**Background**

Contract sprayers and mid-sized farms treat fields that are too wet, steep or small for a tractor. They need a battery-powered spraying quadcopter that two people can carry from a pickup, fill at the field's edge and fly all day on a rotation of batteries. About 200 a year will be sold, at a middle price.

**Goals**

- Carry 21 L of liquid and spray at least 4 L/min.
- Let the pilot change the droplet size from the ground, without changing parts.
- Spray a full tank at 4 L/min and fly two more minutes on one charge.
- Give a total thrust of at least 1.8 times the full take-off weight.
- Pack down by hand, without tools and with the propellers on, to fit 850 × 850 mm and 900 mm high.
- Let the battery be changed, and the tank drained, without tools.

**Constraints**

- Mass with battery but no liquid: 30 kg at most.
- It uses the operators' existing battery: 14 cells, 51.8 V, 22 Ah, 200 × 250 × 100 mm, 7.2 kg, with an anti-spark plug.
- It stands on a 15° slope in any direction with a full tank.
- It survives a landing at three times its full weight.
- It works in rain, dust and drifting crop chemicals, and is washed down daily. Liquid spilled while filling must not collect round the battery.
- Hoses and leads must not get in the way of a battery change.
- Choice of processes and suppliers is open.

The designer's answer:

**What 21 litres asks of each rotor**

I budget 26.2 kg for the aircraft with its battery. With 21 kg of liquid it takes off at 47.2 kg, so each rotor hovers at 47.2 × 9.81 / 4 = 116 N. For manoeuvres I size the arms for 270 N per rotor. For landing, three times the weight on four legs is about 350 N each.

**Tank between the legs, battery in its top**

The liquid is the largest and most variable load, so the tank hangs on the centre line under the frame. The battery could sit on top of the frame, but there it would cover the power board and displace the controller and radio. I put it in a well in the tank's top instead. It is lifted over the 35 mm lip and drawn out backwards. There are 75 mm between the battery and the frame, which leaves 40 mm for the hoses and leads above its path. Three of the leads run only about 5 mm above that path, and loose they could sag into it. Six clips under the bottom plate hold them; they open downwards, so they take none of that room.

The filler stands on a nose facet that slopes 25° forward, so spills run away from the battery. Two gutters falling 6° drain the well on level ground, and the battery's tray stands 5 mm off its floor.

**Arms that fold round the body**

Rotors 820 mm from the centre stand 1,160 mm apart. With 914 mm propellers, that leaves 246 mm between neighbouring tips.

Folding the arms down is the obvious way to pack, but the atomizer rods hang about 425 mm below the arms. With each rotor 508 mm beyond its fold, the discs would swing on a radius of √(508² + 425²) = 662 mm and strike the ground, 630 mm below the fold. Folding in mirrored pairs fails too: two hinges on one side are about 400 mm apart, and each rotor is 508 mm from its fold, so the arms would collide.

I make all four folds of one hand. The arms swing 135° in the horizontal plane like a pinwheel, moving together, each into the room that the next one leaves. The blades turn inward along the arms. The packed aircraft is about 760 mm square over the open fold levers.

**A fold that thrust cannot open**

At the fold, 270 N × 0.508 m gives 137 N·m. The 50 mm high faces close at their top edge, 25 mm above the middle of the pins. The pull is 137 / 0.025 = 5.5 kN, shared by the hinge on one side and a hook lever on the other.

The hook's working face is concentric with the lever's pivot, so this pull has no moment to open it. A sprung plunger locks the shut lever against vibration, and a second holds the folded arm. A screwed collar would also hold the joint, but it takes several turns and its thread would collect grit. The pins are 6 mm hardened stainless; base, sleeve and lever are milled 6061. Stress and fatigue in the pins and hook have still to be worked out.

**Tubes, plates and legs**

The arm's moment peaks at the outer root saddle, 670 mm from the rotor: 270 × 0.67 = 181 N·m. A 40 × 1.5 mm tube has a section modulus of 1,683 mm³, which gives 107 MPa, or 46 MPa in hover. The alloy's fatigue strength is about 97 MPa, so the number of peaks it survives must be calculated. A 30 mm tube of the same wall would see 198 MPa, too close to the yield of 6061-T6 for a load that repeats. Carbon would save about 0.6 kg over the four arms, at a higher price; I keep it in reserve until the aircraft is weighed.

Two extruded saddles nip each tube between two 2 mm plates, 46 mm apart. Dowels set the arm's reach and roll.

The legs splay 14° to skids 572 mm apart. In the hard landing, the 22 × 1.5 mm leg sees 350 N × 0.136 m = 48 N·m at its socket's mouth, or about 103 MPa. A block over each socket ties both plates together to take that moment.

**Motors without gears**

I estimate 265 N from a propeller at 11.5 N·m, the motor's peak, and 4,200 rpm. Blade flutter holds the rotors to 3,900 rpm, which leaves 265 × (3,900 / 4,200)² = 228 N. In hover the torque is 11.5 × 116 / 265 = 5.0 N·m, against 6 N·m rated. A direct-drive outrunner therefore suffices, and there is no gearbox to seal. Its shaft runs in two 6001 bearings. A screw clamps their inner rings through a spacer, so the clamping force bypasses the balls.

The speed controller lies potted in the aluminium motor mount, and the motor plugs into it as it is set down.

**Blades that fold and must not twist**

Blades are moulded in PA6-GF30, in two hands. Eight curved blades on each aircraft earn their two moulds even at 200 aircraft a year. At 3,900 rpm a 115 g blade with its centre of mass near 190 mm pulls 0.115 × 0.19 × 408² = 3.6 kN. A bush held at both ends, by hub and strap, carries it. The nylon eye round the bush sees about 20 MPa before its notch is counted; its life when damp is to be tested.

Damp nylon is soft in shear, so stiffness in twist sets the thickness: 6.5 mm at 150 mm radius, falling to 2.8 mm at 390 mm.

**Spinning discs for the spray**

Pressure nozzles are simpler, but changing their droplets means changing tips. A grooved disc under each rotor sets droplet size by its speed, up to 8,500 rpm. A rubber sleeve in each rod gives way if the disc strikes something.

A bought 5 L/min diaphragm pump feeds all four through a filter, a flow meter and valves that meter the flow and stop drips. A three-way cock under the sump selects pump, shut or drain.

**Making 200 a year**

Most metal parts are cut from bar, tube or sheet. The motor mounts and root saddles start as extrusions because their profiles do much of the work. The HDPE tank is rotation moulded with its threaded inserts in place. Its shrinkage moves them, so the battery tray has 8 mm holes for M5 screws, and thin hangers join the tank to the frame. Canopy and aprons are vacuum formed.

**Leads and hoses**

Peak current, at 3,900 rpm, is 4 × 89 = 356 A. Two 25 mm² leads bring it to a heavy copper board between the plates, with a screwed pair of terminals for each arm. Arm leads pass through a 28 mm bore in the fold, and three loose turns beyond it give the 60 mm that folding draws out. Hoses and atomizer leads loop round outside.

**Assembly and service**

Arms are clamped between the plates first. The completed tank is hung next, then legs and skids go on. Outer arms arrive with their motors fitted and are pinned on, followed by the atomizers. The power board goes in through a hatch in the top plate and comes out the same way, under the controller's deck. Propellers and battery are last.

**Check against the brief**

- 21 L: met; I estimate 22 L below the well's floor, from 0.128 m² inside on average × 173 mm.
- 4 L/min: to be tested at the discs; the pump is rated for 5 L/min.
- Droplet size from the ground: met by disc speed; the range of sizes to be tested.
- One charge: 21 / 4 + 2 = 7.25 minutes at an estimated 140 A uses 17 of 22 Ah, or 19 Ah if the aircraft weighs 29.5 kg. To be tested in flight.
- Thrust: 4 × 228 / 463 = 2.0 times the weight by estimate, with the rotors held to 3,900 rpm; to be tested. Whether the operators' battery can give the 356 A this takes has to be asked of them.
- Packed size: met, about 760 × 760 × 774 mm against 850 × 850 × 900 mm, by hand levers and pull knobs, propellers on.
- Battery change and draining without tools: met, by two straps and the cock. The operators' battery has 4 mm of room all round in its well, and passes under the leads with only about 5 mm to spare. Six clips hold the three lowest leads up there; the delivery hoses, a little higher, have none. Whether all of them stay out of its way is to be tested; hoses that sag need clips too.
- 30 kg: to be weighed. The budget is 26.2 kg, but a sum of the pieces in aluminium comes nearer 29.5 kg, which would leave almost no margin and cut the thrust ratio to 1.84. If the scales agree, the arm tubes change to carbon.
- 15° slope: met. Even with the centre of mass as high as the arms, it tips at atan(260 / 630) = 22°.
- Landing at three times the weight: to be tested. The leg tubes hold if all four legs share the load, at 103 MPa against a yield of about 275 MPa; the joints, and a landing on one skid, are open and need their own sums.
- Weather, chemicals and washing: to be tested. Spills drain by the layout above, also to be tested. With the nose over 4° up or 8° down, though, water pools at the well's lower end and reaches the battery, 11 mm above the floor: a drain must be added at each end.
- Middle price: not costed.

Three weak spots remain. Four rotors give no reserve if one fails, so the flight controller keeps the aircraft inside a fence set back from people. The distance is still missing, in the model too: it has to be worked out from height and speed before release. I estimate blade flutter at 4,700 rpm when warm, and no blade has been spun. A limit of 4,200 rpm would leave only 12%, so the rotors are held to 3,900 rpm, which puts flutter 20% above it, and warm, damp blades must prove that behind a guard. The battery plug is the only electrical isolator. Whoever pulls it reaches in between the propellers, so the flight controller locks the rotors at touchdown until the pilot rearms them.

design.py (build123d, millimetres) builds the pieces and their assembly, and ends with product, the parts list, where each made piece names the folder of its shop programs. Its other words: bodies: what moves as one, the first standing still; joins: how the copies of a body hold; joints: a tree, each at 0 in the pose drawn; stops: copies that meet at the end of a range; cables: drawn only; order: each copy with the way it comes from, and how far; show: about six seconds of the product at work; carries: the load of its use; yearly: how many are made in a year; spec: the ratings, loads, sizes and flows of such a product; drives: what moves each axis; tools: tool points with their payload; balances: it walks, flies, swims or balances. Part 1 of 4:

FILE: design.py
"""Folding 21 L crop-spraying quadcopter. The nose is +y; arms 1 to 4 are front right, front left, rear left, rear right."""

import math

from build123d import *


# ---- Layout
ARM_Z = 630  # arm axis above the floor
REACH = 820  # centre to rotor
FOLD_R = 312  # centre to the parting face of a fold
ARM_ANGLES = (45, 135, 225, 315)
PROP_ANGLES = (-36, 48, 115, 51)
TUBE_D, TUBE_WALL = 40, 1.5
SLIP = 0.2  # play of a drawn, anodised tube in its socket
STRETCH = 0.5  # what rubber is stretched by to grip a tube
PITCH = {3: 0.5, 4: 0.7, 5: 0.8, 6: 1.0, 8: 1.25}
CLEAR = {3: 3.4, 4: 4.5, 5: 5.5, 6: 6.6}

# ---- Centre frame
PLATE_T, PLATE_GAP = 2, 46
PLATE_HALF, PLATE_CORNER = 130, 155  # centre to the sides and to the cut corners
LEDGE = (144, 93)  # the bottom plate runs out under the canopy's sides
DECK_Z = ARM_Z + PLATE_GAP / 2 + PLATE_T
BELLY_Z = ARM_Z - PLATE_GAP / 2 - PLATE_T
ROOT_R, ROOT_BOLT = (90, 144), 26
ROOT_W, ROOT_T, ROOT_SPLIT = 62, 12, 0.3
ROOT_WAIST, ROOT_WINDOW, ROOT_CORNER_R, ROOT_NIP = 52, 34, 5.5, 0.04
DOWEL = (4, 8)  # two at each root go through plate, saddle and tube: they set the arm's roll and reach
INNER_FROM, TUBE_BUSH_T = 80, 5
ARM_LEADS = [(-7, 2, 5), (7, 2, 5), (0, 10, 4)]  # across, up and diameter in a tube: plus, minus, command
POST_R, POST_T, POST_W, POST_THREAD = 122, 12, 12, 9.5
HATCH_HALF, HATCH_CORNER = 62, 69  # the power board comes out through it
CONTROLLER_DECK, DECK_EAR, DECK_SCREW, CLINCH_HOLE = (126, 64), 12, (57, 49), 4.2
BELLY_HOLE, BELLY_HOLE_Y, BELLY_LEADS = 24, 78, (10, 10)  # a grommet fore and aft, each for four leads
LEAD_HOLE, LEAD_HOLE_X, BATTERY_LEAD_D, BATTERY_LEAD_Y = 36, 110, 11, 7.5
BOARD_HALF, BOARD_CORNER, BOARD_T, BOARD_LIFT, BOARD_HOLE_R = 60, 58, 3.2, 12, 53
ARM_TERMINAL, BATTERY_TERMINAL = (5, 10, 7), (8, 18, 10)  # thread, width, height
ARM_LUG, BATTERY_LUG = (5.3, 10, 1.2, 6, 22), (8.4, 16, 3, 11, 36)  # hole, width and thickness of the palm; barrel; hole to end
ARM_TERMINAL_R, TERMINAL_PINS, TERMINAL_PITCH, TERMINAL_PIN, TERMINAL_HOLE = 46, 4, 2.54, 1.1, 1.5
TERMINAL_GAP = 1.5  # from an arm terminal's bare block to the other pole's copper
BATTERY_TERMINAL_AT, BATTERY_TERMINAL_HOLE = (23, 16), 12
SPRAY_PORT, BUS_PORT = (8, 44), (-42, 8)
LEAD_DROP, LEAD_CLIP = 33, (7, 4.3, 1.3)  # from the bottom plate to the lowest leads; a clip's width, its bore and its reach below the lead's middle
LEAD_CLIPS = [(-92, -38.8, -27), (-50, -60.1, -27), (92, -38.1, 12.2), (50, -51.9, 34.6), (92, 38.1, -12.2), (50, 50.8, -30.3)]  # x, y and the lead's direction
CONTROLLER, POWER_MODULE, BUS_HUB, RADIO = (73, 48, 18), (35, 53, 15), (60, 34, 11), (44, 56, 15)
SIDE_MODULE_X, HUB_Y, PAD_T = 86, 86, 3

# ---- Canopy and aprons
SHELL_T, SHELL_DRAFT = 2, 3
CANOPY_RIM, CANOPY_HALF, CANOPY_CORNER, CANOPY_CORNER_R = 591, (142, 143), 168, 10
CANOPY_CROWN = [(58, 683, 6), (64, 688, 6), (108, 684, 120), (160, 663, 0)]  # half section: channel, ridge, shoulder
CANOPY_ARCH, CANOPY_EDGE_R = 470, 6
CANOPY_PANEL, CANOPY_PANEL_Y = (56, 70), 139  # the channel runs on down nose and tail: its half widths, and its floor
CANOPY_SCREW_Z = 612
SIDE_SEAL, SIDE_SEAL_SQUEEZE = (8, 2 * LEDGE[1], 3), 1
NOTCH_D, SKIRT_Y, SKIRT_Z = 48.5, LEDGE[1] + 0.5, BELLY_Z + PLATE_T + SIDE_SEAL[2] - SIDE_SEAL_SQUEEZE
APRON_Y, APRON_LIP, APRON_TAB, APRON_SCREW = 92.5, 4, (28, 6), (45, 116)
SEAL_SQUEEZE = 0.75  # the canopy sits on the arms' seals
SEAL_D, SEAL_BORE, SEAL_FROM, SEAL_LEN = NOTCH_D + 2 * SEAL_SQUEEZE, 38.6, 157, 12

# ---- Fold: x runs outward from the parting face
FOLD_H, FOLD_BORE, FOLD_END = 50, 28, 18  # height, cable way, parting face to each tube's end
HINGE, LEVER_PIVOT, CATCH = (0, 31), (8, -32), (-9, -32)
FOLD_ANGLE, LEVER_ANGLE = 135, 50
FOLD_SEAL, SEAL_GROOVE = (32, 2), (32.4, 37.6, 1.55)  # an O-ring, squeezed 22 %: it keeps spray out and loads the latch
KNUCKLE_R, KNUCKLE_H, FOLD_W = 9, 32, 40
SOCKET_D, SOCKET_LEN = 47, 96
PAD_W, PAD_FROM, PAD_SCREWS = 14, -64, (-53, -27)
KEEL_W, KEEL_Z, KEEL_TO, CLAMP_Z, CLAMP_SCREWS = 17, -34, -46, -28, (-87, -62)
SLIT_W, SLIT_TO = 5.2, -50
SLEEVE_LEN, SLEEVE_FLANGE, SLEEVE_SCREW = 84, 19, 50
PIN_SPOT = (8, 0.5)  # seated so deep, the screws that pin a tube end flush with its bore, clear of the leads
LEVER_SLOT, LEVER_T, HOOK_SLOT, HOOK_R = 18.1, 17.4, 6.2, 16.9  # the hook's flank bears on its pin
# Two index plungers snap in from below: the lock into the shut lever, the stay into the base of the folded arm
LOCK, LOCK_EAR, STAY, STAY_TONGUE = (-26, -35), (-34, -43), (12.5, 33.5), (15, 60)  # the tongue: how far it stands beyond the hinge, and the angle of its ramp
PLUNGER_THREAD, PLUNGER_LEN, PLUNGER_PIN, PLUNGER_OUT, PLUNGER_STROKE = 8, 15.5, 5, 4.2, 4.5
PLUNGER_HOLE, PLUNGER_RAMP, PLUNGER_NUT = (5.2, 5), 3.5, (13, 6.8)
PIN_D = 6
PIN = [(0, 2.5), (3.2, 2.5, 2), (5, 0.8), (5, 0), (2.98, 0), (2.98, -50.1), (2.5, -50.1), (2.5, -50.85), (2.98, -50.85), (2.98, -52.5), (2.5, -53), (0, -53)]
MAST_R, MAST_D, MAST_FOOT, MAST_TOP, MAST_CLAMP_T = 205, 6, 23, 134, 12
TIE_R = (470, 525, 659, 671)

# ---- Pod: x runs outward from the rotor's axis, z up from the tube's
MOUNT_FROM, MOUNT_TO, MOUNT_W, MOUNT_UNDER, MOUNT_TOP = -80, 48, 62, 12, 30
RING_D, RING_FROM, TUBE_TO = 45, -44, 22
MOUNT_KEEL_W, MOUNT_SLOT, MOUNT_WINDOWS = 18, 6.4, (-20, 13)
MOUNT_CLAMP_SCREWS, MOUNT_PIN_X, HANG_SCREWS = (-33, -4), -4, (26, 40)
MOUNT_RIB_Y, MOUNT_RIB_W = 26.5, 10  # it gives the pin screw its thread, and keeps its tip out of the tube
ESC_POCKET, ESC_FLOOR, LEAD_WAY, LEAD_WAY_X = (120, 44), 22.5, (16, 26), 33
MOTOR_SCREW, LID_T = 26.5, 2
HOOD_X, HOOD_BASE, HOOD_H, HOOD_WALL, HOOD_LEAN = -67, (26, 44), 14, 1.5, 20
PHASE_X, PHASE_PLUG, PHASE_PIN, PHASE_PITCH, PHASE_BUSH_WALL = -38, (24, 9, 7), (5.5, 8), 7.5, 1.5  # the motor plugs into its controller as it is set down
BASE_Z = MOUNT_TOP + LID_T
MOTOR_D, MOTOR_TOP = 104, 78
BEARING = (12, 28, 8)  # 6001
BEARING_Z = (38, 56)
MOTOR_BASE = [(14.5, 32), (46, 32), (50, 35), (50, 40), (31.5, 40), (31.5, 46), (30, 46), (30, 65.5), (29.5, 66), (12.5, 66), (12.5, 64), (14, 64), (14, 38), (14.7, 38), (14.7, 36.7), (14, 36.7), (14, 32.5)]
BASE_VENTS, BASE_VENT_Z, BASE_RIB = 8, 36, 9
STATOR_D, STATOR_BORE, STATOR_Z, STATOR_H, SLOTS, POLES = 96, 60, 46, 16, 36, 42
YOKE_Z, YOKE_TOP, YOKE_BORE = 41, 67, 101
BELL = [(6, 64), (50, 64), (50.47, 64.5), (50.47, 67), (52, 67), (52, 77.2), (51.2, 78), (6.4, 78), (6, 77.6)]
BELL_ROOM_R, BELL_ROOM_Z, BELL_BOSS_R, BELL_BOSS_Z = 48.5, 74.5, 21, 67.5
BELL_VENTS, BELL_VENT_Z, BELL_VENT_H, BELL_VENT_D, BELL_VENT_R = 14, 70.5, 3, 20, 56
SHAFT_END = BEARING_Z[0] + 0.5  # it ends inside the lower bearing, so that the washer always bears on the ring
SHAFT = [(0, SHAFT_END), (5.5, SHAFT_END), (6.005, SHAFT_END + 0.5), (6.005, 64), (6.02, 64.5), (6.02, 78), (7.98, 78), (7.98, 80), (7.48, 80.5), (0, 80.5)]
SHAFT_THREAD = 12
BEARING_SPACER = [(12, 0), (13.65, 0), (13.95, 0.3), (13.95, 9.7), (13.65, 10), (12, 10)]
SHAFT_SPACER = [(6.1, 0), (7.7, 0), (8, 0.3), (8, 9.7), (7.7, 10), (6.1, 10)]  # the shaft's screw clamps through it, not through the balls
THRUST_WASHER = [(2.75, 0), (7.7, 0), (8, 0.3), (8, 2), (2.75, 2)]

# ---- Propeller: z up from the motor's top
PIVOT_R, ROOT_END_R, BLADE_ROOT_T, WASHER_T = 36, 16, 16, 0.5
HUB_T, HUB_WEB, STRAP_T, HUB_SCREW = 8.5, 5, 4, (10, 12)
BLADE_STACK = BLADE_ROOT_T + 2 * WASHER_T
BLADE_SPRING = (21, 27, 0.3)  # a wave spring, 1.5 high when free; its waves are left out
HUB_GAP = BLADE_STACK + 0.9  # the spring presses in what is left
BUSH_D, PILLAR = 20.5, (5, 15)
BLADE_BUSH = [(3.1, 0), (BUSH_D / 2 - 0.5, 0), (BUSH_D / 2, 0.5), (BUSH_D / 2, HUB_GAP - 0.5), (BUSH_D / 2 - 0.5, HUB_GAP), (3.1, HUB_GAP)]
# Radius, leading edge, trailing edge, thickness, pitch angle, rise
BLADE = [(66, ROOT_END_R, -ROOT_END_R, 6.6, 0, 0), (82, 17, -23, 6.5, 7, 0.7), (102, 19, -33, 6.5, 15, 1.7), (125, 21.5, -40, 6.5, 19.5, 2.8), (150, 23, -42, 6.5, 19.5, 3.8), (180, 23, -41, 6.4, 18, 4.7),
         (210, 22.5, -38.5, 6, 16.5, 5), (240, 21.5, -35.5, 5.5, 15, 5), (270, 20.5, -32.5, 5, 13.5, 4.8), (300, 19.5, -29.5, 4.5, 12, 4.2), (330, 18.5, -27, 3.9, 11, 3.5), (360, 17.5, -24.5, 3.3, 10, 2.6),
         (390, 16, -22, 2.8, 9.5, 1.4), (415, 14.5, -19.5, 2.3, 9, 0.4), (436, 13, -17, 2, 8, -0.6), (450, 10, -14, 1.8, 8, -1.4), (457, 4, -9, 1.6, 8, -2)]
STIRRUP_FLAT, BLADE_WEB, WEB_RAMP = 10, 3.5, (26, 8)  # from the pivot: where the stirrup's sides begin to fall; the web between them, where it begins to thicken, and at what angle
BLADE_LAND, BLADE_CAMBER, BLADE_DRAFT = 0.9, 0.035, 2
GATE_SINK = 0.8  # a flat on the root's end keeps the gate's vestige clear of the hub's pillar

# ---- Atomizer: z up from the underside of its base
NOZZLE_Z, ROD_D, ROD_WALL = 216, 16, 1
HANGER_BOX, HANGER_BOX_X, HANGER_TOP, HANGER_SOCKET = (84, 56, 26), 6, -40, 15
DRIVER, DRIVER_X, DRIVER_PAD = (36, 34, 6), -9, (24, 18, 10)  # the pad is squeezed 30 %
ROD_JOINT_Z, ROD_SLEEVE_D, ROD_SLEEVE_LEN, ROD_CLAMP_T = 387, 22, 96, 10
NOZZLE_BASE = [(5.4, 0), (29.5, 0), (30, 0.5), (30, 6.5), (28.5, 8), (25.03, 8), (25.03, 7), (3, 7), (3, 4), (5, 4), (5, 0.4)]
NOZZLE_HOUSING = [(16, 7), (24.6, 7), (25, 7.4), (25, 26.6), (24.6, 27), (16.4, 27), (16, 26.6)]
NOZZLE_CAP = [(14.6, 24), (15.65, 24), (15.95, 24.3), (15.95, 27), (25, 27), (25, 37, 4), (11, 52), (11, 54), (8.4, 54), ((ROD_D + SLIP) / 2, 53.7), ((ROD_D + SLIP) / 2, 41), (6, 41), (6, 38), (14.6, 38)]
ROD_SEAT, NOZZLE_PCR, FEED_D, FEED_TOP = 41, 20.5, 4.5, 72
NOZZLE_THREAD, COVER_THREAD = 7.2, 4.4
CHECK_D, CHECK_Z, CHECK_SOCKET = 6.5, (7, 27), 4  # a valve in each housing meters its nozzle and stops the drip
FEED_WALL, FEED_LEN = 0.5, FEED_TOP - CHECK_Z[1] + CHECK_SOCKET
SPRAY_MOTOR_D, SPRAY_MOTOR_Z, SPRAY_MOTOR_SCREW = 28, (7, 35), 9.5
DISC_FACE, DISC_SPIGOT, DISC_PILOT = -8.5, (51.98, 1), (5.02, -6)  # the spigot centres the cover, the pilot the disc on its shaft
DISC = [(2, -11), (48.5, -11), (49, -10.5), (49, DISC_FACE), (DISC_SPIGOT[0] / 2, DISC_FACE), (DISC_SPIGOT[0] / 2, DISC_FACE + DISC_SPIGOT[1]), (7, DISC_FACE + DISC_SPIGOT[1]), (7, -1), (6.5, -0.5),
        (DISC_PILOT[0] / 2 + 0.3, -0.5), (DISC_PILOT[0] / 2, -0.8), (DISC_PILOT[0] / 2, DISC_PILOT[1]), (2, DISC_PILOT[1])]
DISC_COVER = [(26, DISC_FACE), (49, DISC_FACE), (49, -7), (40, -1), (26.5, -1), (26, -1.5)]
DISC_GROOVES, GROOVE_W, GROOVE_DEPTH, GROOVE_FROM, DISC_SCREW_R = 24, 2, 1, 16, 33

# ---- Undercarriage: a leg's own z runs up its axis from the bottom plate, its x outward
LEG_D, LEG_WALL, LEG_SPLAY, LEG_Y = 22, 1.5, 14, 55
SKID_D, SKID_WALL, SKID_X, SKID_Z, SKID_LEN = 20, 1.5, 286, 20, 524
LEG_DROP = (BELLY_Z - SKID_Z) / math.cos(math.radians(LEG_SPLAY))
LEG_X = SKID_X - (BELLY_Z - SKID_Z) * math.tan(math.radians(LEG_SPLAY))
FITTING_D, LEG_SOCKET_LEN, LEG_TOP, LEG_BOLT = 30, 42, -8, -30
LEG_SOCKET_REACH, LEG_SOCKET_STEP, LEG_SOCKET_SCREWS = 41, -11, [(-33, -7), (-33, 7), (-17, 0)]
LEG_BLOCK_R = 5  # round each screw
TEE = [(0, -12.5), (15, -12.5, 11), (15, 84), (13, 88), (11.6, 88), ((LEG_D + SLIP) / 2, 87.5), ((LEG_D + SLIP) / 2, 14), (0, 14)]  # its round end stays 6 clear of the ground
LEG_FOOT, TEE_BOLT = 14, 28
COLLAR_AT, COLLAR_T, COLLAR_PAD, COLLAR_SCREW = -170, 20, (5, 60), 22
CUSHION_D, CUSHION_BORE, CUSHION_LEN, CUSHION_END = 40, 18, 120, 6

# ---- Tank: rows of height, half width, half length and cut corner
TANK_WALL, TANK_EDGE_R, TANK_GAP = 3, 8, 21
TANK_FLOOR, TANK_WAIST, TANK_TOP = 240, 377, 465
TANK_SIDE = [SKID_X - (z - SKID_Z) * math.tan(math.radians(LEG_SPLAY)) - TANK_GAP / math.cos(math.radians(LEG_SPLAY)) for z in (TANK_WAIST, TANK_TOP)]
TANK_ROWS = [(TANK_FLOOR, 164, 182, 60), (TANK_WAIST, TANK_SIDE[0], 215, 45), (TANK_TOP, TANK_SIDE[1], 203, 22)]
WELL, WELL_Y, WELL_FLOOR = (208, 258), -40, 419
GUTTER = (22, 6)  # one to each side drains the well: width and fall in degrees
LIP_NOTCH, NOTCH_TAPER, NOTCH_FLARE = (84, 448, 28), 0.55, 0.55  # floor's width and height at the well, its slope; how it narrows, how its sides lean
TAIL_CHAMFER, TAIL_PANEL = (194, 32), (120, 370, 2)  # where it leaves the top, its lean; width, top and depth of the panel round the spare inserts
NOSE_FROM, NOSE_SLOPE, NECK_AT = 106, 25, 54  # the filler leans forward, out from under the canopy
SUMP, SUMP_Z, DRAINS, DRAIN_DEPTH = (130, 90), 220, [(300, 38), (38, 336)], 5
NECK_HOLE, OUTLET_HOLE, SENSOR_HOLE, SENSOR_Z, SWITCH_STEM = 70, 20, 12, 258, 8
INSERT_D, INSERT_DEPTH, INSERT_FLANGE = 8, 12, 1  # moulded in: the wall runs unbroken behind each
INSERT_NECK = (6.5, 3.5)  # the plastic closes round this neck, over a hexagon: it can neither turn nor pull out
COLLAR_HOLE, TRAY_HOLE = 6.5, 8  # for M5: the tank's shrinkage moves its inserts by 1.2 across a collar and 2.7 across the tray
ACCESSORY_X, ACCESSORY_Z = 39, (364, 315, 266)
NECK = [(31, -6), (34.4, -6), (34.9, -5.5), (34.9, 0), (45, 0), (45, 4), (38, 4), (38, 9), (40, 11), (40, 24), (38, 26), (33, 26), (33, 24), (31, 24)]
CAP = [(42, 8), (45, 8), (46, 9), (46, 30), (44, 32), (3, 32), (3, 28), (40.5, 28), (40.5, 21), (40, 21), (40, 10)]
NECK_THREAD, CAP_FLUTES, GASKET = (80, 3), 12, (81.3, 62, 3)  # the sponge gasket is squeezed 33 %
HANGER_W, HANGER_FOOT, HANGER_WEB, SHEET_T = 16, 8, 10.5, 2
TRAY, TRAY_SCREW, TRAY_Y, TRAY_SPACER = (190, 240), (70, 95), -40, 4  # the straps and any water pass under it
TRAY_SCREW_LEN = 16  # flanged, to cover the tray's holes wherever it stands in them
BATTERY, BATTERY_EDGE_R, STRAP_Y, WEBBING_T = (200, 250, 100), 8, 55, 2
PUMP_PLATE, PUMP_PLATE_Y, PUMP_PLATE_Z, PUMP_STUDS = (330, 96), -77, 182, [(-120, -38), (120, -38), (-26, -112), (26, -112)]
EDGE_BREAK = 0.3  # on both faces of the pump plate
PUMP, PUMP_AT, PUMP_SCREW = (123, 70, 52), (-103, -87), (42, 29)
METER_AT, FILTER_AT, TEE_AT, BRANCH_AT = (128, -104), (72, -70), (25, -152), (76, 0)
BARB, PUSH_FIT = (10.5, 8), (11, 6)  # outside and bore of the ports for 12 x 9 suction hose and 6 x 4 delivery hose
COCK_D = 16
PORT_Z, PORT_SPREAD, TEE_LUG, TEE_Z, TEE_STEM = 20, 17, 9, 7, 18

MIN_UP = (Align.CENTER, Align.CENTER, Align.MIN)
X, Y, Z = Vector(1, 0, 0), Vector(0, 1, 0), Vector(0, 0, 1)


# ---- Features that many pieces share
def outline(points):
    """A flat face through corners (u, v) or (u, v, radius)."""
    if sum(a[0] * b[1] - b[0] * a[1] for a, b in zip(points, [*points[1:], points[0]])) < 0:
        points = points[::-1]
    face = Face(Wire.make_polygon([(p[0], p[1], 0) for p in points]))
    for u, v, radius in [p for p in points if len(p) > 2 and p[2]]:
        face = face.fillet_2d(radius, [min(face.vertices(), key=lambda corner: math.hypot(corner.X - u, corner.Y - v))])
    return face


def octagon(x, y, cut, radius=0):
    quarter = [(x, y - cut), (x - cut, y)]
    half = quarter + [(-u, v) for u, v in quarter[::-1]]
    return outline([(u, v, radius) for u, v in half + [(-u, -v) for u, v in half]])


def polar(radius, angle, z=0):
    return Vector(radius * math.cos(math.radians(angle)), radius * math.sin(math.radians(angle)), z)


def turned(profile):
    revolve(Plane.XZ * outline(profile), Axis.Z)


def bore(at, way, d, depth):
    with Locations(Plane(at, z_dir=way)):
        Cylinder(d / 2, depth, align=MIN_UP, mode=Mode.SUBTRACT)


def tapped(at, way, size, depth):
    """A blind thread, with the tap drill's hole two pitches deeper."""
    bore(at, way, size, depth)
    bore(at, way, size - PITCH[size], depth + 2 * PITCH[size])


def lead_in(at, way, d, size=0.5):
    with Locations(Plane(at, z_dir=way)):
        Cone(d / 2 + size, d / 2, size, align=MIN_UP, mode=Mode.SUBTRACT)


def pinch(at, way, size, head, ear):
    """The hole of a screw across a slit at `at`: a seat for its head, clearance in one ear, thread in the other."""
    at = Vector(at)
    bore(at - way * ear, -way, head, 12)
    bore(at, -way, CLEAR[size], ear)
    bore(at, way, size, ear + 12)


def ring_with_keel(d, width, reach, radius):
    """A disc with a keel along -v, blended into it."""
    with BuildSketch() as section:
        Circle(d / 2)
        Rectangle(width, reach, align=(Align.CENTER, Align.MAX))
        fillet([v for v in section.vertices() if abs(abs(v.X) - width / 2) < 0.01 and v.Y > 0.01 - reach], radius)
    return section.sketch


def tube(d, wall, length):
    with BuildSketch() as section:
        Circle(d / 2)
        Circle(d / 2 - wall, mode=Mode.SUBTRACT)
    extrude(section.sketch, amount=length)


# ---- Centre frame
ROOT_BOLTS = [polar(r, a) + polar(t, a + 90) for a in ARM_ANGLES for r in ROOT_R for t in (-ROOT_BOLT, ROOT_BOLT)]
DOWEL_HOLES = [polar(ROOT_R[0], a) for a in ARM_ANGLES]
POST_HOLES = [polar(POST_R, a) for a in (90, 270)]
BELLY_HOLES = [Y * BELLY_HOLE_Y, Y * -BELLY_HOLE_Y]
BOARD_HOLES = [polar(BOARD_HOLE_R, a) for a in (0, 90, 180, 270)]
SOCKET_HOLES = [Vector(s * (LEG_X + u), s * (y + v)) for s in (1, -1) for y in (LEG_Y, -LEG_Y) for u, v in LEG_SOCKET_SCREWS]
APRON_HOLES = [Vector(s * x, s * APRON_SCREW[1]) for s in (1, -1) for x in (APRON_SCREW[0], -APRON_SCREW[0])]
BRANCH_HOLES = [Vector(s * (BRANCH_AT[0] + TEE_LUG), BRANCH_AT[1]) for s in (1, -1)]
CLIP_HOLES = [Vector(x, y) for x, y, _ in LEAD_CLIPS]
DECK_HOLES = [Vector(x * DECK_SCREW[0], y * DECK_SCREW[1]) for x in (-1, 1) for y in (-1, 1)]


def plate_outline():
    return octagon(PLATE_HALF, PLATE_HALF, 2 * PLATE_HALF - PLATE_CORNER * math.sqrt(2), 6)


def make_top_plate():
    with BuildPart() as plate:
        with BuildSketch():
            add(plate_outline())
            add(octagon(HATCH_HALF, HATCH_HALF, 2 * HATCH_HALF - HATCH_CORNER * math.sqrt(2), 10), mode=Mode.SUBTRACT)
            with Locations(*ROOT_BOLTS, *POST_HOLES, *SOCKET_HOLES):
                Circle(CLEAR[4] / 2, mode=Mode.SUBTRACT)
            with Locations(*DECK_HOLES):
                Circle(CLINCH_HOLE / 2, mode=Mode.SUBTRACT)
            with Locations(*DOWEL_HOLES):
                Circle(PIN_HOLE / 2, mode=Mode.SUBTRACT)
        extrude(amount=PLATE_T)
    return plate.part


def make_controller_deck():  # bridges the hatch
    with BuildPart() as deck:
        with BuildSketch() as plan:
            Rectangle(*CONTROLLER_DECK)
            with GridLocations(2 * DECK_SCREW[0], 0, 2, 1):
                SlotCenterToCenter(2 * DECK_SCREW[1], DECK_EAR, rotation=90)
            fillet([v for v in plan.vertices() if abs(abs(v.Y) - CONTROLLER_DECK[1] / 2) < 0.01 and abs(v.X) < DECK_SCREW[0]], 5)
            with Locations(*DECK_HOLES):
                Circle(CLEAR[3] / 2, mode=Mode.SUBTRACT)
        extrude(amount=SHEET_T)
    return deck.part


def make_bottom_plate():
    with BuildPart() as plate:
        with BuildSketch():
            add(plate_outline())
            RectangleRounded(2 * LEDGE[0], 2 * LEDGE[1], 2)
            with Locations(*BELLY_HOLES):
                Circle(BELLY_HOLE / 2, mode=Mode.SUBTRACT)
            with Locations((LEAD_HOLE_X, 0)):  # the battery leads' way
                Circle(LEAD_HOLE / 2, mode=Mode.SUBTRACT)
            with Locations(*ROOT_BOLTS, *POST_HOLES, *SOCKET_HOLES):
                Circle(CLEAR[4] / 2, mode=Mode.SUBTRACT)
            with Locations(*BOARD_HOLES, *APRON_HOLES, *BRANCH_HOLES, *CLIP_HOLES):
                Circle(CLEAR[3] / 2, mode=Mode.SUBTRACT)
            with Locations(*DOWEL_HOLES):
                Circle(PIN_HOLE / 2, mode=Mode.SUBTRACT)
        extrude(amount=PLATE_T)
    return plate.part


def make_lead_clip():  # hangs from the bottom plate, with the lead along x; it opens downwards and ends above the lead's underside
    width, hole, reach = LEAD_CLIP
    with BuildPart() as clip:
        with BuildSketch(Plane.YZ):
            Rectangle(width, LEAD_DROP + reach, align=(Align.CENTER, Align.MAX))
            with Locations((0, -LEAD_DROP)):
                Circle(hole / 2, mode=Mode.SUBTRACT)
        extrude(amount=width / 2, both=True)
        tapped((0, 0, 0), -Z, 3, 7)
    return clip.part


def make_side_seal():  # the canopy's side sits on it
    with BuildPart() as seal:
        with BuildSketch():
            RectangleRounded(*SIDE_SEAL[:2], 2)
        extrude(amount=SIDE_SEAL[2])
    return seal.part


ROOT_SPAN = ROOT_R[1] - ROOT_R[0]


def root_section():
    """The root clamp's extruded profile."""
    with BuildSketch() as section:
        add(outline([(-ROOT_W / 2, ROOT_SPLIT), (ROOT_W / 2, ROOT_SPLIT), (ROOT_W / 2, PLATE_GAP / 2, 1), (-ROOT_W / 2, PLATE_GAP / 2, 1)]))
        with Locations((0, -ROOT_NIP)):
            Circle(TUBE_D / 2, mode=Mode.SUBTRACT)
    return section.sketch


def make_root_clamp():  # one half: two saddles, and rails between them that take the arm's moment
    section = root_section()
    with BuildPart() as clamp:
        extrude(section, amount=(ROOT_SPAN + ROOT_T) / 2, both=True)
        with BuildSketch(Plane.XZ):
            with GridLocations(ROOT_WAIST + ROOT_WINDOW, 0, 2, 1):
                RectangleRounded(ROOT_WINDOW, ROOT_SPAN - ROOT_T, ROOT_CORNER_R)
            RectangleRounded(ROOT_WINDOW, ROOT_SPAN - ROOT_T, ROOT_CORNER_R)
            with GridLocations(2 * ROOT_BOLT, ROOT_SPAN, 2, 2):
                Circle(CLEAR[4] / 2)
        extrude(amount=-PLATE_GAP / 2, mode=Mode.SUBTRACT)
        bore((0, 0, -ROOT_SPAN / 2), Y, DOWEL[0] - 0.02, PLATE_GAP)
    return clamp.part


def shell_lean(z):
    return (z - CANOPY_RIM) * math.tan(math.radians(SHELL_DRAFT))


POST_NOSE = [CANOPY_PANEL_Y - SHELL_T - shell_lean(BELLY_Z + PLATE_T + h) - POST_R - 0.05 for h in (0, 10)]
POST_THREADS = [((0, 0, 0), Y, 4, POST_THREAD), ((0, PLATE_GAP, 0), -Y, 4, POST_THREAD), ((POST_NOSE[0], CANOPY_SCREW_Z - BELLY_Z - PLATE_T, 0), -X, 3, 8)]


def make_canopy_post():  # x outward, y up from the bottom plate
    half = POST_W / 2
    with BuildPart() as post:
        with BuildSketch():
            add(outline([(-half, 0), (POST_NOSE[0], 0), (POST_NOSE[1], 10), (half, 10, 4), (half, PLATE_GAP), (-half, PLATE_GAP)]))
        extrude(amount=POST_T / 2, both=True)
        for hole in POST_THREADS:
            tapped(*hole)
    return post.part


def make_leg_block():  # over a leg's socket: it takes the leg's moment into both plates
    with BuildPart() as block:
        with BuildSketch():
            add(outline(LEG_SOCKET_SCREWS))
            offset(amount=LEG_BLOCK_R)
            with Locations(*LEG_SOCKET_SCREWS):
                Circle(CLEAR[4] / 2, mode=Mode.SUBTRACT)
        extrude(amount=PLATE_GAP)
    return block.part


def board_outline():
    return octagon(BOARD_HALF, BOARD_HALF, 2 * BOARD_HALF - BOARD_CORNER * math.sqrt(2))


# Plus, then minus: of the battery, and of each arm
BATTERY_TERMINALS = [Pos(BATTERY_TERMINAL_AT[0], side * BATTERY_TERMINAL_AT[1]) for side in (1, -1)]
ARM_TERMINALS = [Rot(0, 0, a) * Pos(ARM_TERMINAL_R, y) for a in ARM_ANGLES for y, _, _ in ARM_LEADS[:2]]


def terminal_pins():
    return GridLocations(TERMINAL_PITCH, TERMINAL_PITCH, TERMINAL_PINS, TERMINAL_PINS)


def make_power_board():
    with BuildPart() as board:
        with BuildSketch():
            add(board_outline())
            with Locations(*BOARD_HOLES):
                Circle(1.6, mode=Mode.SUBTRACT)
            with Locations(*BATTERY_TERMINALS):
                Circle(BATTERY_TERMINAL_HOLE / 2, mode=Mode.SUBTRACT)
            with Locations(*ARM_TERMINALS), terminal_pins():
                Circle(TERMINAL_HOLE / 2, mode=Mode.SUBTRACT)
        extrude(amount=BOARD_T)
    return board.part


def shell_plan(z, inset):
    """The canopy's outline at height z, moved in by inset."""
    inset += shell_lean(z)
    x, y = CANOPY_HALF[0] - inset, CANOPY_HALF[1] - inset
    cut, r = x + y - (CANOPY_CORNER - inset) * math.sqrt(2), CANOPY_CORNER_R + 6
    shift = inset * math.tan(math.atan2(CANOPY_HALF[1] - CANOPY_PANEL_Y, CANOPY_PANEL[1] - CANOPY_PANEL[0]) / 2)
    quarter = [(x, y - cut, r - inset), (x - cut, y, r - inset), (CANOPY_PANEL[1] + shift, y, r - inset), (CANOPY_PANEL[0] + shift, CANOPY_PANEL_Y - inset, r + inset)]
    half = quarter + [(-u, v, radius) for u, v, radius in quarter[::-1]]
    return Pos(0, 0, z) * outline(half + [(-u, -v, radius) for u, v, radius in half])


def canopy_body(inset, bottom=CANOPY_RIM):
    """The solid under the canopy's outer (inset 0) or inner face."""
    axis_z = CANOPY_CROWN[0][1] - CANOPY_ARCH
    right = [(x, z - inset * (1.05 if x > 120 else 1), r and r + inset * (1 if k == 0 else -1)) for k, (x, z, r) in enumerate(CANOPY_CROWN)]
    right = [(x + inset * 0.3 * (k < 2), z, r) for k, (x, z, r) in enumerate(right)]
    edge = CANOPY_CROWN[-1][0]
    section = Plane.XZ * outline([(edge, 500), *right[::-1], *[(-x, z, r) for x, z, r in right], (-edge, 500)])
    arch = Axis((0, 0, axis_z), X)
    with BuildPart() as body:
        loft([shell_plan(bottom, inset), shell_plan(695, inset)], ruled=True)
        revolve(section.rotate(arch, -35), arch, 70, mode=Mode.INTERSECT)
        crown = [f for f in body.faces() if f.center().Z > 650]
        fillet([e for e in body.edges() if e.bounding_box().min.Z > 640 and sum(e in f.edges() for f in crown) == 1], CANOPY_EDGE_R - inset)
    return body.part


def make_canopy():
    outer, inner = canopy_body(0), canopy_body(SHELL_T, CANOPY_RIM - 2)
    with BuildPart() as canopy:
        add(outer)
        add(inner, mode=Mode.SUBTRACT)
        for angle in ARM_ANGLES:  # notches over the arms
            with BuildSketch(Plane(polar(PLATE_CORNER - 2, angle, ARM_Z - 50), x_dir=Z, z_dir=polar(1, angle))):
                SlotCenterToCenter(100, NOTCH_D)
            extrude(amount=25, mode=Mode.SUBTRACT)
        with Locations((0, 0, SKIRT_Z - 20)):  # the sides end on the bottom plate's ledges
            Box(2 * CANOPY_CORNER, 2 * SKIRT_Y, 40, mode=Mode.SUBTRACT)
        for way in (Y, -Y):
            bore(way * PLATE_HALF + Z * CANOPY_SCREW_Z, way, CLEAR[3], 20)
    return canopy.part


def apron_body(inset, top):
    with BuildPart() as body:
        loft([shell_plan(CANOPY_RIM - 5, inset), shell_plan(top, inset)], ruled=True)
        fillet(body.faces().sort_by(Axis.Z)[-1].edges(), 3 + top - BELLY_Z + 1)
    return body.part


def make_apron():  # closes the canopy under the arms, and shows as its lip
    lip_top, inset = CANOPY_RIM - 0.3, SHELL_T + 0.6
    outer, inner = apron_body(inset, BELLY_Z), apron_body(inset + SHELL_T, BELLY_Z - SHELL_T)
    with BuildPart() as apron:
        with BuildSketch(Plane.XY.offset(lip_top)) as lip:
            add(Pos(0, 0, -CANOPY_RIM) * shell_plan(CANOPY_RIM, -APRON_LIP))
            edge, (wide, out) = CANOPY_PANEL_Y + APRON_LIP, APRON_TAB
            add(outline([(-wide / 2 - 2 * out, edge - out), (wide / 2 + 2 * out, edge - out), (wide / 2 - out, edge + out), (out - wide / 2, edge + out)]))
        extrude(amount=-SHELL_T)
        add(outer)
        add(inner, mode=Mode.SUBTRACT)
        split(bisect_by=Plane.XY.offset(lip_top - SHELL_T))
        split(bisect_by=Plane((0, APRON_Y, 0), z_dir=Y))
        for at in APRON_HOLES[:2]:
            bore(at + Z * BELLY_Z, -Z, CLEAR[3], SHELL_T + 1)
        for at in [POST_HOLES[0], *[p for p in ROOT_BOLTS if p.Y > APRON_Y]]:  # room for the frame's nuts
            bore(at + Z * BELLY_Z, -Z, 11, SHELL_T + 1)
    return apron.part


def make_arm_seal():  # x upward: it fills the canopy's notch down to the apron
    r, foot = SEAL_D / 2, BELLY_Z - ARM_Z - SEAL_SQUEEZE
    with BuildPart() as seal:
        with BuildSketch():
            Circle(r)
            add(outline([(0, -r), (0, r), (foot, r, 1), (foot, -r, 1)]))
            Circle(SEAL_BORE / 2, mode=Mode.SUBTRACT)
        extrude(amount=SEAL_LEN)
    return seal.part


# ---- Arms. Tubes lie along their own z, with their x upward
INNER_LEN = FOLD_R - FOLD_END - INNER_FROM
OUTER_FROM = FOLD_R + FOLD_END
OUTER_LEN = REACH + TUBE_TO - OUTER_FROM
INNER_HOLES = [(Vector(TUBE_D / 2, 0, FOLD_R + x - INNER_FROM), -X) for x in PAD_SCREWS]
DOWEL_SEATS = [(Vector(side * TUBE_D / 2, 0, ROOT_R[0] - INNER_FROM), X * -side) for side in (1, -1)]
OUTER_HOLES = [(Vector(-TUBE_D / 2, 0, SLEEVE_SCREW - FOLD_END), X), (Vector(0, -TUBE_D / 2, REACH + MOUNT_PIN_X - OUTER_FROM), Y)]
PIN_HOLE, DOWEL_SEAT = 4.2, DOWEL[0] + 0.05


def drilled_tube(d, wall, length, holes):
    with BuildPart() as piece:
        tube(d, wall, length)
        for at, way in holes:
            bore(at, way, PIN_HOLE, d / 2)
    return piece.part


def make_inner_tube():
    with BuildPart() as piece:
        add(drilled_tube(TUBE_D, TUBE_WALL, INNER_LEN, INNER_HOLES))
        for at, way in DOWEL_SEATS:
            bore(at, way, DOWEL_SEAT, TUBE_D / 2)
    return piece.part


def make_tube_bush():  # shuts the tube's mouth and keeps the leads off its edge; the slits that let them in are left out
    with BuildPart() as bush:
        with BuildSketch():
            Circle((TUBE_D - 2 * TUBE_WALL + STRETCH) / 2)
            for across, up, d in ARM_LEADS:
                with Locations((across, up)):
                    Circle((d - 0.2) / 2, mode=Mode.SUBTRACT)
        extrude(amount=TUBE_BUSH_T)
    return bush.part


def make_outer_tube():
    return drilled_tube(TUBE_D, TUBE_WALL, OUTER_LEN, OUTER_HOLES)


def fold_flange(length, corner):
    """A flange from the parting face to x = length, seen from above, with the hinge's knuckle."""
    with BuildSketch() as plan:
        add(outline([(0, -FOLD_W, corner), (length, -FOLD_W, corner), (length, FOLD_W, 1), (0, FOLD_W)]))
        with Locations(HINGE):
            Circle(KNUCKLE_R)
        fillet(plan.vertices().sort_by_distance((0, HINGE[1] - KNUCKLE_R, 0))[0], 3.1)
    return plan.sketch


def socket_section(pad):
    """The fold base's socket, with the clamp's keel below and the screws' pad above."""
    r, blend = SOCKET_D / 2, 10.5
    with BuildSketch() as section:
        add(ring_with_keel(SOCKET_D, KEEL_W, -KEEL_Z, blend))
        if pad:
            corner = Vector(PAD_W / 2, FOLD_H / 2)
            spread = math.acos(((r + blend) ** 2 + corner.length**2 - blend**2) / (2 * (r + blend) * corner.length))
            centre = polar(r + blend, math.degrees(math.atan2(corner.Y, corner.X) - spread))
            foot = centre * (r / (r + blend))
            with BuildLine():
                Polyline((-foot.X, foot.Y), (0, 0), foot)
                RadiusArc(foot, corner, blend)
                Line(corner, (-corner.X, corner.Y))
                RadiusArc((-corner.X, corner.Y), (-foot.X, foot.Y), blend)
            make_face()
    return section.sketch


def ramp_cut(start, end, inward):
    """A 45 degree ramp on the lower edge from start to end, which pushes a plunger's pin back."""
    with BuildSketch(Plane(start, x_dir=inward, z_dir=inward.cross(Z))) as section:
        add(outline([(-1, 0), (PLUNGER_RAMP, 0), (-1, PLUNGER_RAMP + 1)]))
    extrude(section.sketch, amount=(end - start).length, dir=(end - start).normalized(), mode=Mode.SUBTRACT)


TONGUE_Y, TONGUE_FROM = HINGE[1] + STAY_TONGUE[0], Vector(*HINGE) + polar(KNUCKLE_R, STAY_TONGUE[1])
TONGUE_WAY = polar(1, STAY_TONGUE[1] + 90)
TONGUE_TO = TONGUE_FROM + TONGUE_WAY * ((TONGUE_Y - TONGUE_FROM.Y) / TONGUE_WAY.Y)
TONGUE_RAMP = [p - Z * KNUCKLE_H / 2 for p in (TONGUE_FROM - TONGUE_WAY * 10, TONGUE_TO + TONGUE_WAY * 8)]
STAY_HOLE = Vector(*HINGE) + (Vector(*STAY) - Vector(*HINGE)).rotate(Axis.Z, FOLD_ANGLE)


def make_fold_base():
    top, shoulder = FOLD_H / 2, HINGE[1] - (KNUCKLE_R + 0.03) * math.sqrt(2)
    plain, padded, flange = socket_section(False), socket_section(True), fold_flange(-FOLD_END, 4)
    with BuildPart() as base:
        extrude(flange, amount=top, dir=Z, both=True)
        with BuildSketch():  # the tongue that the stay enters
            add(outline([HINGE, (TONGUE_FROM.X, TONGUE_FROM.Y), (TONGUE_TO.X, TONGUE_Y), (-FOLD_END, TONGUE_Y, 3), (-FOLD_END, HINGE[1])]))
        extrude(amount=KNUCKLE_H / 2, both=True)
        with BuildSketch(Plane.YZ.offset(LOCK_EAR[0])) as ear:  # the lock's ear, under the lever
            Circle(SOCKET_D / 2)
            add(outline([(0, -top), (LOCK_EAR[1], -top), (LOCK_EAR[1], -LEVER_SLOT / 2), (0, -LEVER_SLOT / 2)]))
            fillet(ear.vertices().sort_by_distance((-SOCKET_D / 2, -LEVER_SLOT / 2, 0))[0], 10.5)
        extrude(amount=-FOLD_END - LOCK_EAR[0])
        with BuildSketch(Plane.XY.offset(-top)):
            add(outline([(-FOLD_END, 0), (-FOLD_END, LOCK_EAR[1]), (CATCH[0] + 4, -FOLD_W), (CATCH[0] + 4, 0)]))
        extrude(amount=top - LEVER_SLOT / 2)
        for side in (1, -1):  # room for the fork; the slanted shoulder stops the folded arm
            with BuildSketch(Plane.XY.offset(side * KNUCKLE_H / 2)):
                Polygon((15, shoulder - 15), (15, 45), (-20, 45), (-20, shoulder + 20), align=None)
            extrude(amount=side * top, mode=Mode.SUBTRACT)
        with Locations((0, -top - 10, 0)):  # room for the lever
            Box(2 * SOCKET_LEN, 20, LEVER_SLOT, mode=Mode.SUBTRACT)
        extrude(Plane.YZ.offset(-SOCKET_LEN) * plain, amount=SOCKET_LEN + PAD_FROM, dir=X)
        extrude(Plane.YZ.offset(PAD_FROM) * padded, amount=-PAD_FROM - FOLD_END, dir=X)
        with Locations((KEEL_TO, 0, -top)):
            Box(-KEEL_TO, FOLD_W, 20, align=(Align.MIN, Align.CENTER, Align.MAX), mode=Mode.SUBTRACT)
        bore((-SOCKET_LEN, 0, 0), X, TUBE_D + SLIP, SOCKET_LEN - FOLD_END)
        lead_in((-SOCKET_LEN, 0, 0), X, TUBE_D + SLIP)
        bore((0, 0, 0), -X, FOLD_BORE, FOLD_END)
        lead_in((0, 0, 0), -X, FOLD_BORE, 1)
        with BuildSketch(Plane.YZ):
            Circle(SEAL_GROOVE[1] / 2)
            Circle(SEAL_GROOVE[0] / 2, mode=Mode.SUBTRACT)
        extrude(amount=-SEAL_GROOVE[2], mode=Mode.SUBTRACT)
        with BuildSketch(Plane.XY.offset(KEEL_Z)):  # the clamp's slit
            with Locations((-SOCKET_LEN, 0)):
                SlotOverall(2 * (SOCKET_LEN + SLIT_TO), SLIT_W)
        extrude(amount=-KEEL_Z - 15, mode=Mode.SUBTRACT)
        for x in CLAMP_SCREWS:
            pinch((x, 0, CLAMP_Z), Y, 4, 8, KEEL_W / 2 - 1)
        for x in PAD_SCREWS:
            bore((x, 0, top), -Z, 4, 10)
            bore((x, 0, top), -Z, *PIN_SPOT)
        bore((*LOCK, -top), Z, PLUNGER_THREAD, top)
        bore(STAY_HOLE - Z * KNUCKLE_H / 2, Z, *PLUNGER_HOLE)
        ramp_cut(*TONGUE_RAMP, polar(-1, STAY_TONGUE[1]))
        for at in (HINGE, CATCH):
            bore((*at, top), -Z, PIN_D, FOLD_H)
    return base.part


def make_fold_sleeve():
    top, notch = FOLD_H / 2, KNUCKLE_H + 0.2
    flange = fold_flange(SLEEVE_FLANGE, 5)
    with BuildPart() as sleeve:
        with BuildSketch(Plane.YZ.offset(SLEEVE_FLANGE)):
            RegularPolygon(top, 8, major_radius=False, rotation=22.5)
            with PolarLocations(top + 9.5, 4, start_angle=45):  # flutes
                Circle(11, mode=Mode.SUBTRACT)
        extrude(amount=SLEEVE_LEN - SLEEVE_FLANGE)
        revolve(outline([(0, 0), (SLEEVE_LEN, 0), (SLEEVE_LEN, top - 2), (SLEEVE_LEN - 6, top + 4), (0, top + 4)]), Axis.X, mode=Mode.INTERSECT)
        extrude(flange, amount=top, dir=Z, both=True)
        with BuildSketch(Plane.XZ.offset(-HINGE[1] + KNUCKLE_R + 3.5)):  # room for the knuckle
            RectangleRounded(2 * STAY_TONGUE[0], notch, 3.1)
        extrude(amount=-10, mode=Mode.SUBTRACT)
        with Locations((0, top + 10, 0)):
            Box(2 * SLEEVE_FLANGE + 2, 20, notch, mode=Mode.SUBTRACT)
        with Locations((0, -top - 10, 0)):  # room for the lever
            Box(2 * SLEEVE_FLANGE + 2, 20, LEVER_SLOT, mode=Mode.SUBTRACT)
        bore((SLEEVE_LEN, 0, 0), -X, TUBE_D + SLIP, SLEEVE_LEN - FOLD_END)
        lead_in((SLEEVE_LEN, 0, 0), -X, TUBE_D + SLIP)
        bore((0, 0, 0), X, FOLD_BORE, FOLD_END)
        lead_in((0, 0, 0), X, FOLD_BORE, 1)
        bore((SLEEVE_SCREW, 0, -top), Z, 4, 10)
        bore((SLEEVE_SCREW, 0, -top), Z, *PIN_SPOT)
        bore((*STAY, -top), Z, PLUNGER_THREAD, top)
        for at in (HINGE, LEVER_PIVOT):
            bore((*at, top), -Z, PIN_D, FOLD_H)
    return sleeve.part


LEVER_BOSS = -LEVER_PIVOT[1] - FOLD_H / 2 - 0.05
LOCK_HOLE = Vector(*LOCK) - Vector(*LEVER_PIVOT)
LEVER_RAMP = [Vector(x, LEVER_BOSS) for x in (LOCK_HOLE.X - 12, -HOOK_R - 0.5)]


def make_fold_lever():  # about its pivot
    boss, hook = LEVER_BOSS, HOOK_R
    heel = polar(boss, 90 - LEVER_ANGLE) + polar(5, -LEVER_ANGLE)  # stops the open lever
    with BuildPart() as lever:
        with BuildSketch():
            add(outline([(heel.X, heel.Y), (boss * math.tan(math.radians(LEVER_ANGLE / 2)), boss, boss), (-38, boss, 3), (-41, -10, 5.5), (-58, -16, 36), (-86, -6, 2), (-88, -11, 2), (-58, -22, 46), (-18, -11, 20), (4, -8, 6)]))
            with BuildLine(mode=Mode.PRIVATE) as path:  # the hook is concentric with the pivot, so that no load opens it
                CenterArc((0, 0), hook, 135, 44.7)
            SlotArc(path.edge(), HOOK_SLOT, mode=Mode.SUBTRACT)
            ramp = [polar(hook + HOOK_SLOT / 2 - 0.1, 169), polar(hook + HOOK_SLOT / 2 + 1.5, 158), polar(hook, 158)]  # it draws the arm onto its seal
            add(outline([(p.X, p.Y) for p in ramp]), mode=Mode.SUBTRACT)
            Circle(PIN_D / 2 + 0.01, mode=Mode.SUBTRACT)
        extrude(amount=LEVER_T)
        bore(LOCK_HOLE, Z, *PLUNGER_HOLE)
        ramp_cut(*LEVER_RAMP, -Y)
    return lever.part


def make_fold_pin():
    with BuildPart() as pin:
        turned(PIN)
    return pin.part


def make_mast_clamp():
    section = ring_with_keel(TUBE_D + 6, 15, 33, 3.5)
    with BuildPart() as clamp:
        with BuildSketch() as plan:
            add(section)
            add(outline([(-6, 0), (6, 0), (6, MAST_FOOT + 14, 1), (-6, MAST_FOOT + 14, 1)]))
            fillet([v for v in plan.vertices() if abs(abs(v.X) - 6) < 0.01 and 0 < v.Y < MAST_FOOT], 3.5)
            Circle((TUBE_D + SLIP) / 2, mode=Mode.SUBTRACT)
            Rectangle(SLIT_W, 40, align=(Align.CENTER, Align.MAX), mode=Mode.SUBTRACT)
        extrude(amount=MAST_CLAMP_T / 2, both=True)
        pinch((0, CLAMP_Z, 0), X, 3, 6, 7)
        bore((0, MAST_FOOT, 0), Y, MAST_D + 0.1, 15)
    return clamp.part


def make_mast():
    with BuildPart() as mast:
        Cylinder(MAST_D / 2, MAST_TOP - MAST_FOOT, align=MIN_UP)
    return mast.part


# ---- Pods
MOTOR_SCREWS = [Vector(x, y) for x in (-MOTOR_SCREW, MOTOR_SCREW) for y in (-MOTOR_SCREW, MOTOR_SCREW)]
HOOD_SCREWS = [Vector(HOOD_X, y) for y in (-MOTOR_SCREW, MOTOR_SCREW)]
HUB_SCREWS = [Vector(x * HUB_SCREW[0], y * HUB_SCREW[1]) for x in (-1, 1) for y in (-1, 1)]

PHASE_PINS = [Vector(PHASE_X, k * PHASE_PITCH, BASE_Z) for k in (-1, 0, 1)]
MOUNT_X = (MOUNT_FROM + MOUNT_TO) / 2


def mount_section(bore_d=TUBE_D + SLIP):
    """The motor mount's profile."""
    ring = ring_with_keel(RING_D, MOUNT_KEEL_W, -KEEL_Z, 3)
    with BuildSketch() as section:
        add(ring)
        add(outline([(-MOUNT_W / 2, MOUNT_UNDER, 1), (MOUNT_W / 2, MOUNT_UNDER, 1), (MOUNT_W / 2, MOUNT_TOP, 1), (-MOUNT_W / 2, MOUNT_TOP, 1)]))
        add(outline([(0, -MOUNT_RIB_W / 2), (MOUNT_RIB_Y, -MOUNT_RIB_W / 2, 1), (MOUNT_RIB_Y, MOUNT_RIB_W / 2, 1), (0, MOUNT_RIB_W / 2)]))
        fillet([v for v in section.vertices() if round(v.Y, 2) in (MOUNT_UNDER, MOUNT_RIB_W / 2, -MOUNT_RIB_W / 2) and abs(v.X) < RING_D / 2], 1)
        Circle(bore_d / 2, mode=Mode.SUBTRACT)
    return section.sketch


def make_motor_mount():
    section = mount_section()
    with BuildPart() as mount:
        extrude(Plane.YZ.offset(MOUNT_FROM) * section, amount=MOUNT_TO - MOUNT_FROM, dir=X)
        with Locations((RING_FROM, 0, MOUNT_UNDER)):
            Box(50, MOUNT_W, 60, align=(Align.MAX, Align.CENTER, Align.MAX), mode=Mode.SUBTRACT)
        with BuildSketch(Plane.XY.offset(ESC_FLOOR)):  # the speed controller's pocket
            with Locations((MOUNT_X, 0)):
                RectangleRounded(*ESC_POCKET, 5.5)
        extrude(amount=MOUNT_TOP, mode=Mode.SUBTRACT)
        with BuildSketch(Plane.XY.offset(ESC_FLOOR)):  # the leads' way from the tube
            with Locations((LEAD_WAY_X, 0)):
                RectangleRounded(*LEAD_WAY, 5.5)
        extrude(amount=-10, mode=Mode.SUBTRACT)
        for x, end in zip(MOUNT_WINDOWS, (Align.MAX, Align.MIN)):  # the rib makes way for the motor's screws
            with Locations((x, RING_D / 2, 0)):
                Box(MOUNT_TO, 5, MOUNT_RIB_W + 4, align=(end, Align.MIN, Align.CENTER), mode=Mode.SUBTRACT)
        for side in (1, -1):  # windows that let the clamp give
            with BuildSketch(Plane.XZ.offset(side * 12)):
                with Locations(*[(x, -4) for x in MOUNT_WINDOWS]):
                    SlotOverall(22, MOUNT_SLOT, rotation=90)
            extrude(amount=side * 20, mode=Mode.SUBTRACT)
        with BuildSketch(Plane.XY.offset(KEEL_Z)):  # the clamp's slit, and the cut that frees it
            with Locations((MOUNT_WINDOWS[1], 0)):
                Rectangle(MOUNT_WINDOWS[1] - MOUNT_FROM, MOUNT_SLOT, align=(Align.MAX, Align.CENTER))
                Rectangle(MOUNT_SLOT, MOUNT_W)
        extrude(amount=-KEEL_Z - 11, mode=Mode.SUBTRACT)
        for x in MOUNT_CLAMP_SCREWS:
            pinch((x, 0, CLAMP_Z), Y, 4, 8, MOUNT_KEEL_W / 2 - 1)
        bore((MOUNT_PIN_X, MOUNT_RIB_Y, 0), -Y, 4, 8)
        for x in HANG_SCREWS:
            bore((x, 0, KEEL_Z), Z, 4, 18)
        for at in MOTOR_SCREWS:
            bore(at + Z * MOUNT_UNDER, Z, CLEAR[4], MOUNT_TOP)
        for at in HOOD_SCREWS:
            tapped(at + Z * MOUNT_TOP, -Z, 3, 7.5)
    return mount.part


def phase_slot(grow=0, mode=Mode.ADD):
    with Locations((PHASE_X, 0)):
        SlotOverall(PHASE_PLUG[0] + 2 * grow, PHASE_PLUG[1] + 2 * grow, rotation=90, mode=mode)


def make_mount_lid():
    with BuildPart() as lid:
        with BuildSketch():
            with Locations((MOUNT_X, 0)):
                RectangleRounded(MOUNT_TO - MOUNT_FROM, MOUNT_W, 2)
            with Locations(*MOTOR_SCREWS):
                Circle(CLEAR[4] / 2, mode=Mode.SUBTRACT)
            with Locations(*HOOD_SCREWS):
                Circle(CLEAR[3] / 2, mode=Mode.SUBTRACT)
            with Locations((HOOD_X, 0)):
                RectangleRounded(16, 34, 2, mode=Mode.SUBTRACT)
            phase_slot(PHASE_BUSH_WALL - 0.15, Mode.SUBTRACT)
        extrude(amount=LID_T)
    return lid.part


def hood_body(inset, bottom=0):
    lean = math.tan(math.radians(HOOD_LEAN))
    with BuildPart() as body:
        for z in (bottom, HOOD_H - inset):
            with BuildSketch(Plane.XY.offset(z)):
                RectangleRounded(*[size - 2 * (z * lean + inset / math.cos(math.radians(HOOD_LEAN))) for size in HOOD_BASE], 3 - inset)
        loft(ruled=True)
        fillet(body.faces().sort_by(Axis.Z)[-1].edges(), 1.8 - inset * 0.8)
    return body.part


def make_capacitor_hood():
    outer, inner = hood_body(0), hood_body(HOOD_WALL, -1)
    with BuildPart() as hood:
        with BuildSketch():
            SlotCenterToCenter(2 * MOTOR_SCREW, 8.5, rotation=90)
            with Locations(*[(0, at.Y) for at in HOOD_SCREWS]):
                Circle(CLEAR[3] / 2, mode=Mode.SUBTRACT)
        extrude(amount=2)
        add(outer)
        add(inner, mode=Mode.SUBTRACT)
    return hood.part


def make_motor_base():
    with BuildPart() as base:
        turned(MOTOR_BASE)
        with BuildSketch(Plane.XY.offset(BASE_VENT_Z)) as vents:  # air enters between the ribs
            Circle(MOTOR_D / 2 + 6)
            Circle(32, mode=Mode.SUBTRACT)
            with PolarLocations(0, BASE_VENTS // 2, angular_range=180):
                Rectangle(2 * MOTOR_D, BASE_RIB, mode=Mode.SUBTRACT)
            fillet(vents.vertices(), 3.2)
        extrude(amount=5, mode=Mode.SUBTRACT)
        with PolarLocations(22.5, 12):  # lightening holes
            Cylinder(4.5, MOTOR_TOP, align=MIN_UP, mode=Mode.SUBTRACT)
        with BuildSketch(Plane.XY.offset(BASE_Z)):
            phase_slot(0.1)
        extrude(amount=8, mode=Mode.SUBTRACT)
        for at in MOTOR_SCREWS:
            bore(at + Z * BASE_Z, Z, 4, 8)
    return base.part


def make_bell_cap():
    with BuildPart() as bell:
        turned(BELL)
        for inside, outside, z in ((8, BELL_ROOM_R, BELL_BOSS_Z), (BELL_BOSS_R, BELL_ROOM_R, BELL_ROOM_Z)):
            with BuildSketch(Plane.XY.offset(z)):
                Circle(outside)
                Circle(inside, mode=Mode.SUBTRACT)
            extrude(amount=-12, mode=Mode.SUBTRACT)
        with Locations((0, 0, BELL_VENT_Z)), PolarLocations(BELL_VENT_R, BELL_VENTS):
            Cylinder(BELL_VENT_D / 2, BELL_VENT_H, align=MIN_UP, mode=Mode.SUBTRACT)
        for at in HUB_SCREWS:
            bore(at + Z * MOTOR_TOP, -Z, 4, 12)
    return bell.part


def make_rotor_shaft():
    with BuildPart() as shaft:
        turned(SHAFT)
        tapped((0, 0, SHAFT[0][1]), Z, 5, SHAFT_THREAD)
    return shaft.part


def make_bearing_spacer():
    with BuildPart() as spacer:
        turned(BEARING_SPACER)
    return spacer.part


def make_shaft_spacer():
    with BuildPart() as spacer:
        turned(SHAFT_SPACER)
    return spacer.part


def make_thrust_washer():
    with BuildPart() as washer:
        turned(THRUST_WASHER)
    return washer.part


# ---- Propellers
def make_propeller_hub():
    with BuildPart() as hub:
        with BuildSketch():
            SlotCenterToCenter(2 * PIVOT_R, 2 * ROOT_END_R + 4)
        extrude(amount=HUB_T)
        with Locations((0, 0, HUB_WEB)):
            Box(2 * (PIVOT_R - ROOT_END_R - PILLAR[0]) - 0.2, 40, HUB_T, align=MIN_UP, mode=Mode.SUBTRACT)
        with BuildSketch(Plane.XY.offset(HUB_T)):  # pillars: they carry the strap and stop the folded blades
            with GridLocations(2 * (PIVOT_R - ROOT_END_R - 0.1) - PILLAR[0], 0, 2, 1):
                RectangleRounded(*PILLAR, 1)
        extrude(amount=HUB_GAP)
        bore((0, 0, 0), Z, 16, HUB_T)  # pilot on the shaft's head
        lead_in((0, 0, 0), Z, 16)
        for at in HUB_SCREWS:
            bore(at, Z, CLEAR[4], HUB_T)
        for x in (-PIVOT_R, PIVOT_R):
            bore((x, 0, 0), Z, 6, HUB_T)
    return hub.part


def make_propeller_strap():
    with BuildPart() as strap:
        with BuildSketch() as plan:
            Rectangle(2 * PIVOT_R, PILLAR[1])
            with GridLocations(2 * PIVOT_R, 0, 2, 1):
                Circle(ROOT_END_R - 1)
            fillet([v for v in plan.vertices() if abs(abs(v.Y) - PILLAR[1] / 2) < 0.01], 14)
            with GridLocations(2 * PIVOT_R, 0, 2, 1):
                Circle(3.1, mode=Mode.SUBTRACT)
        extrude(amount=STRAP_T)
    return strap.part


def make_blade_bush():
    with BuildPart() as bush:
        turned(BLADE_BUSH)
    return bush.part


def blade_points(row, hand, side):
    """Points of a section from leading to trailing edge, about the pivot: side 1 the back, -1 the face, 0 the mean line.
    The root's square section grows into the aerofoil without a step."""
    radius, lead, trail, thick, pitch, rise = row
    slope, grown, points = math.tan(math.radians(pitch)), min((radius - BLADE[0][0]) / 70, 1), []
    land = BLADE_LAND + (thick - BLADE_LAND) * (1 - grown) ** 2
    draft = abs(side) * land / 2 * math.tan(math.radians(BLADE_DRAFT))
    for s in (0, 0.03, 0.1, 0.2, 0.32, 0.46, 0.6, 0.75, 0.88, 0.96, 1):
        aerofoil, oval = 2.6 * math.sqrt(s) * (1 - s), 2 * math.sqrt(s * (1 - s))
        half = (land + (thick - land) * (grown * aerofoil + (1 - grown) * oval)) / 2
        y = lead - draft + (trail - lead + 2 * draft) * s
        points.append(Vector(radius - PIVOT_R, hand * y, rise + y * slope + grown * BLADE_CAMBER * (lead - trail) * 4 * s * (1 - s) + side * half))
    return points
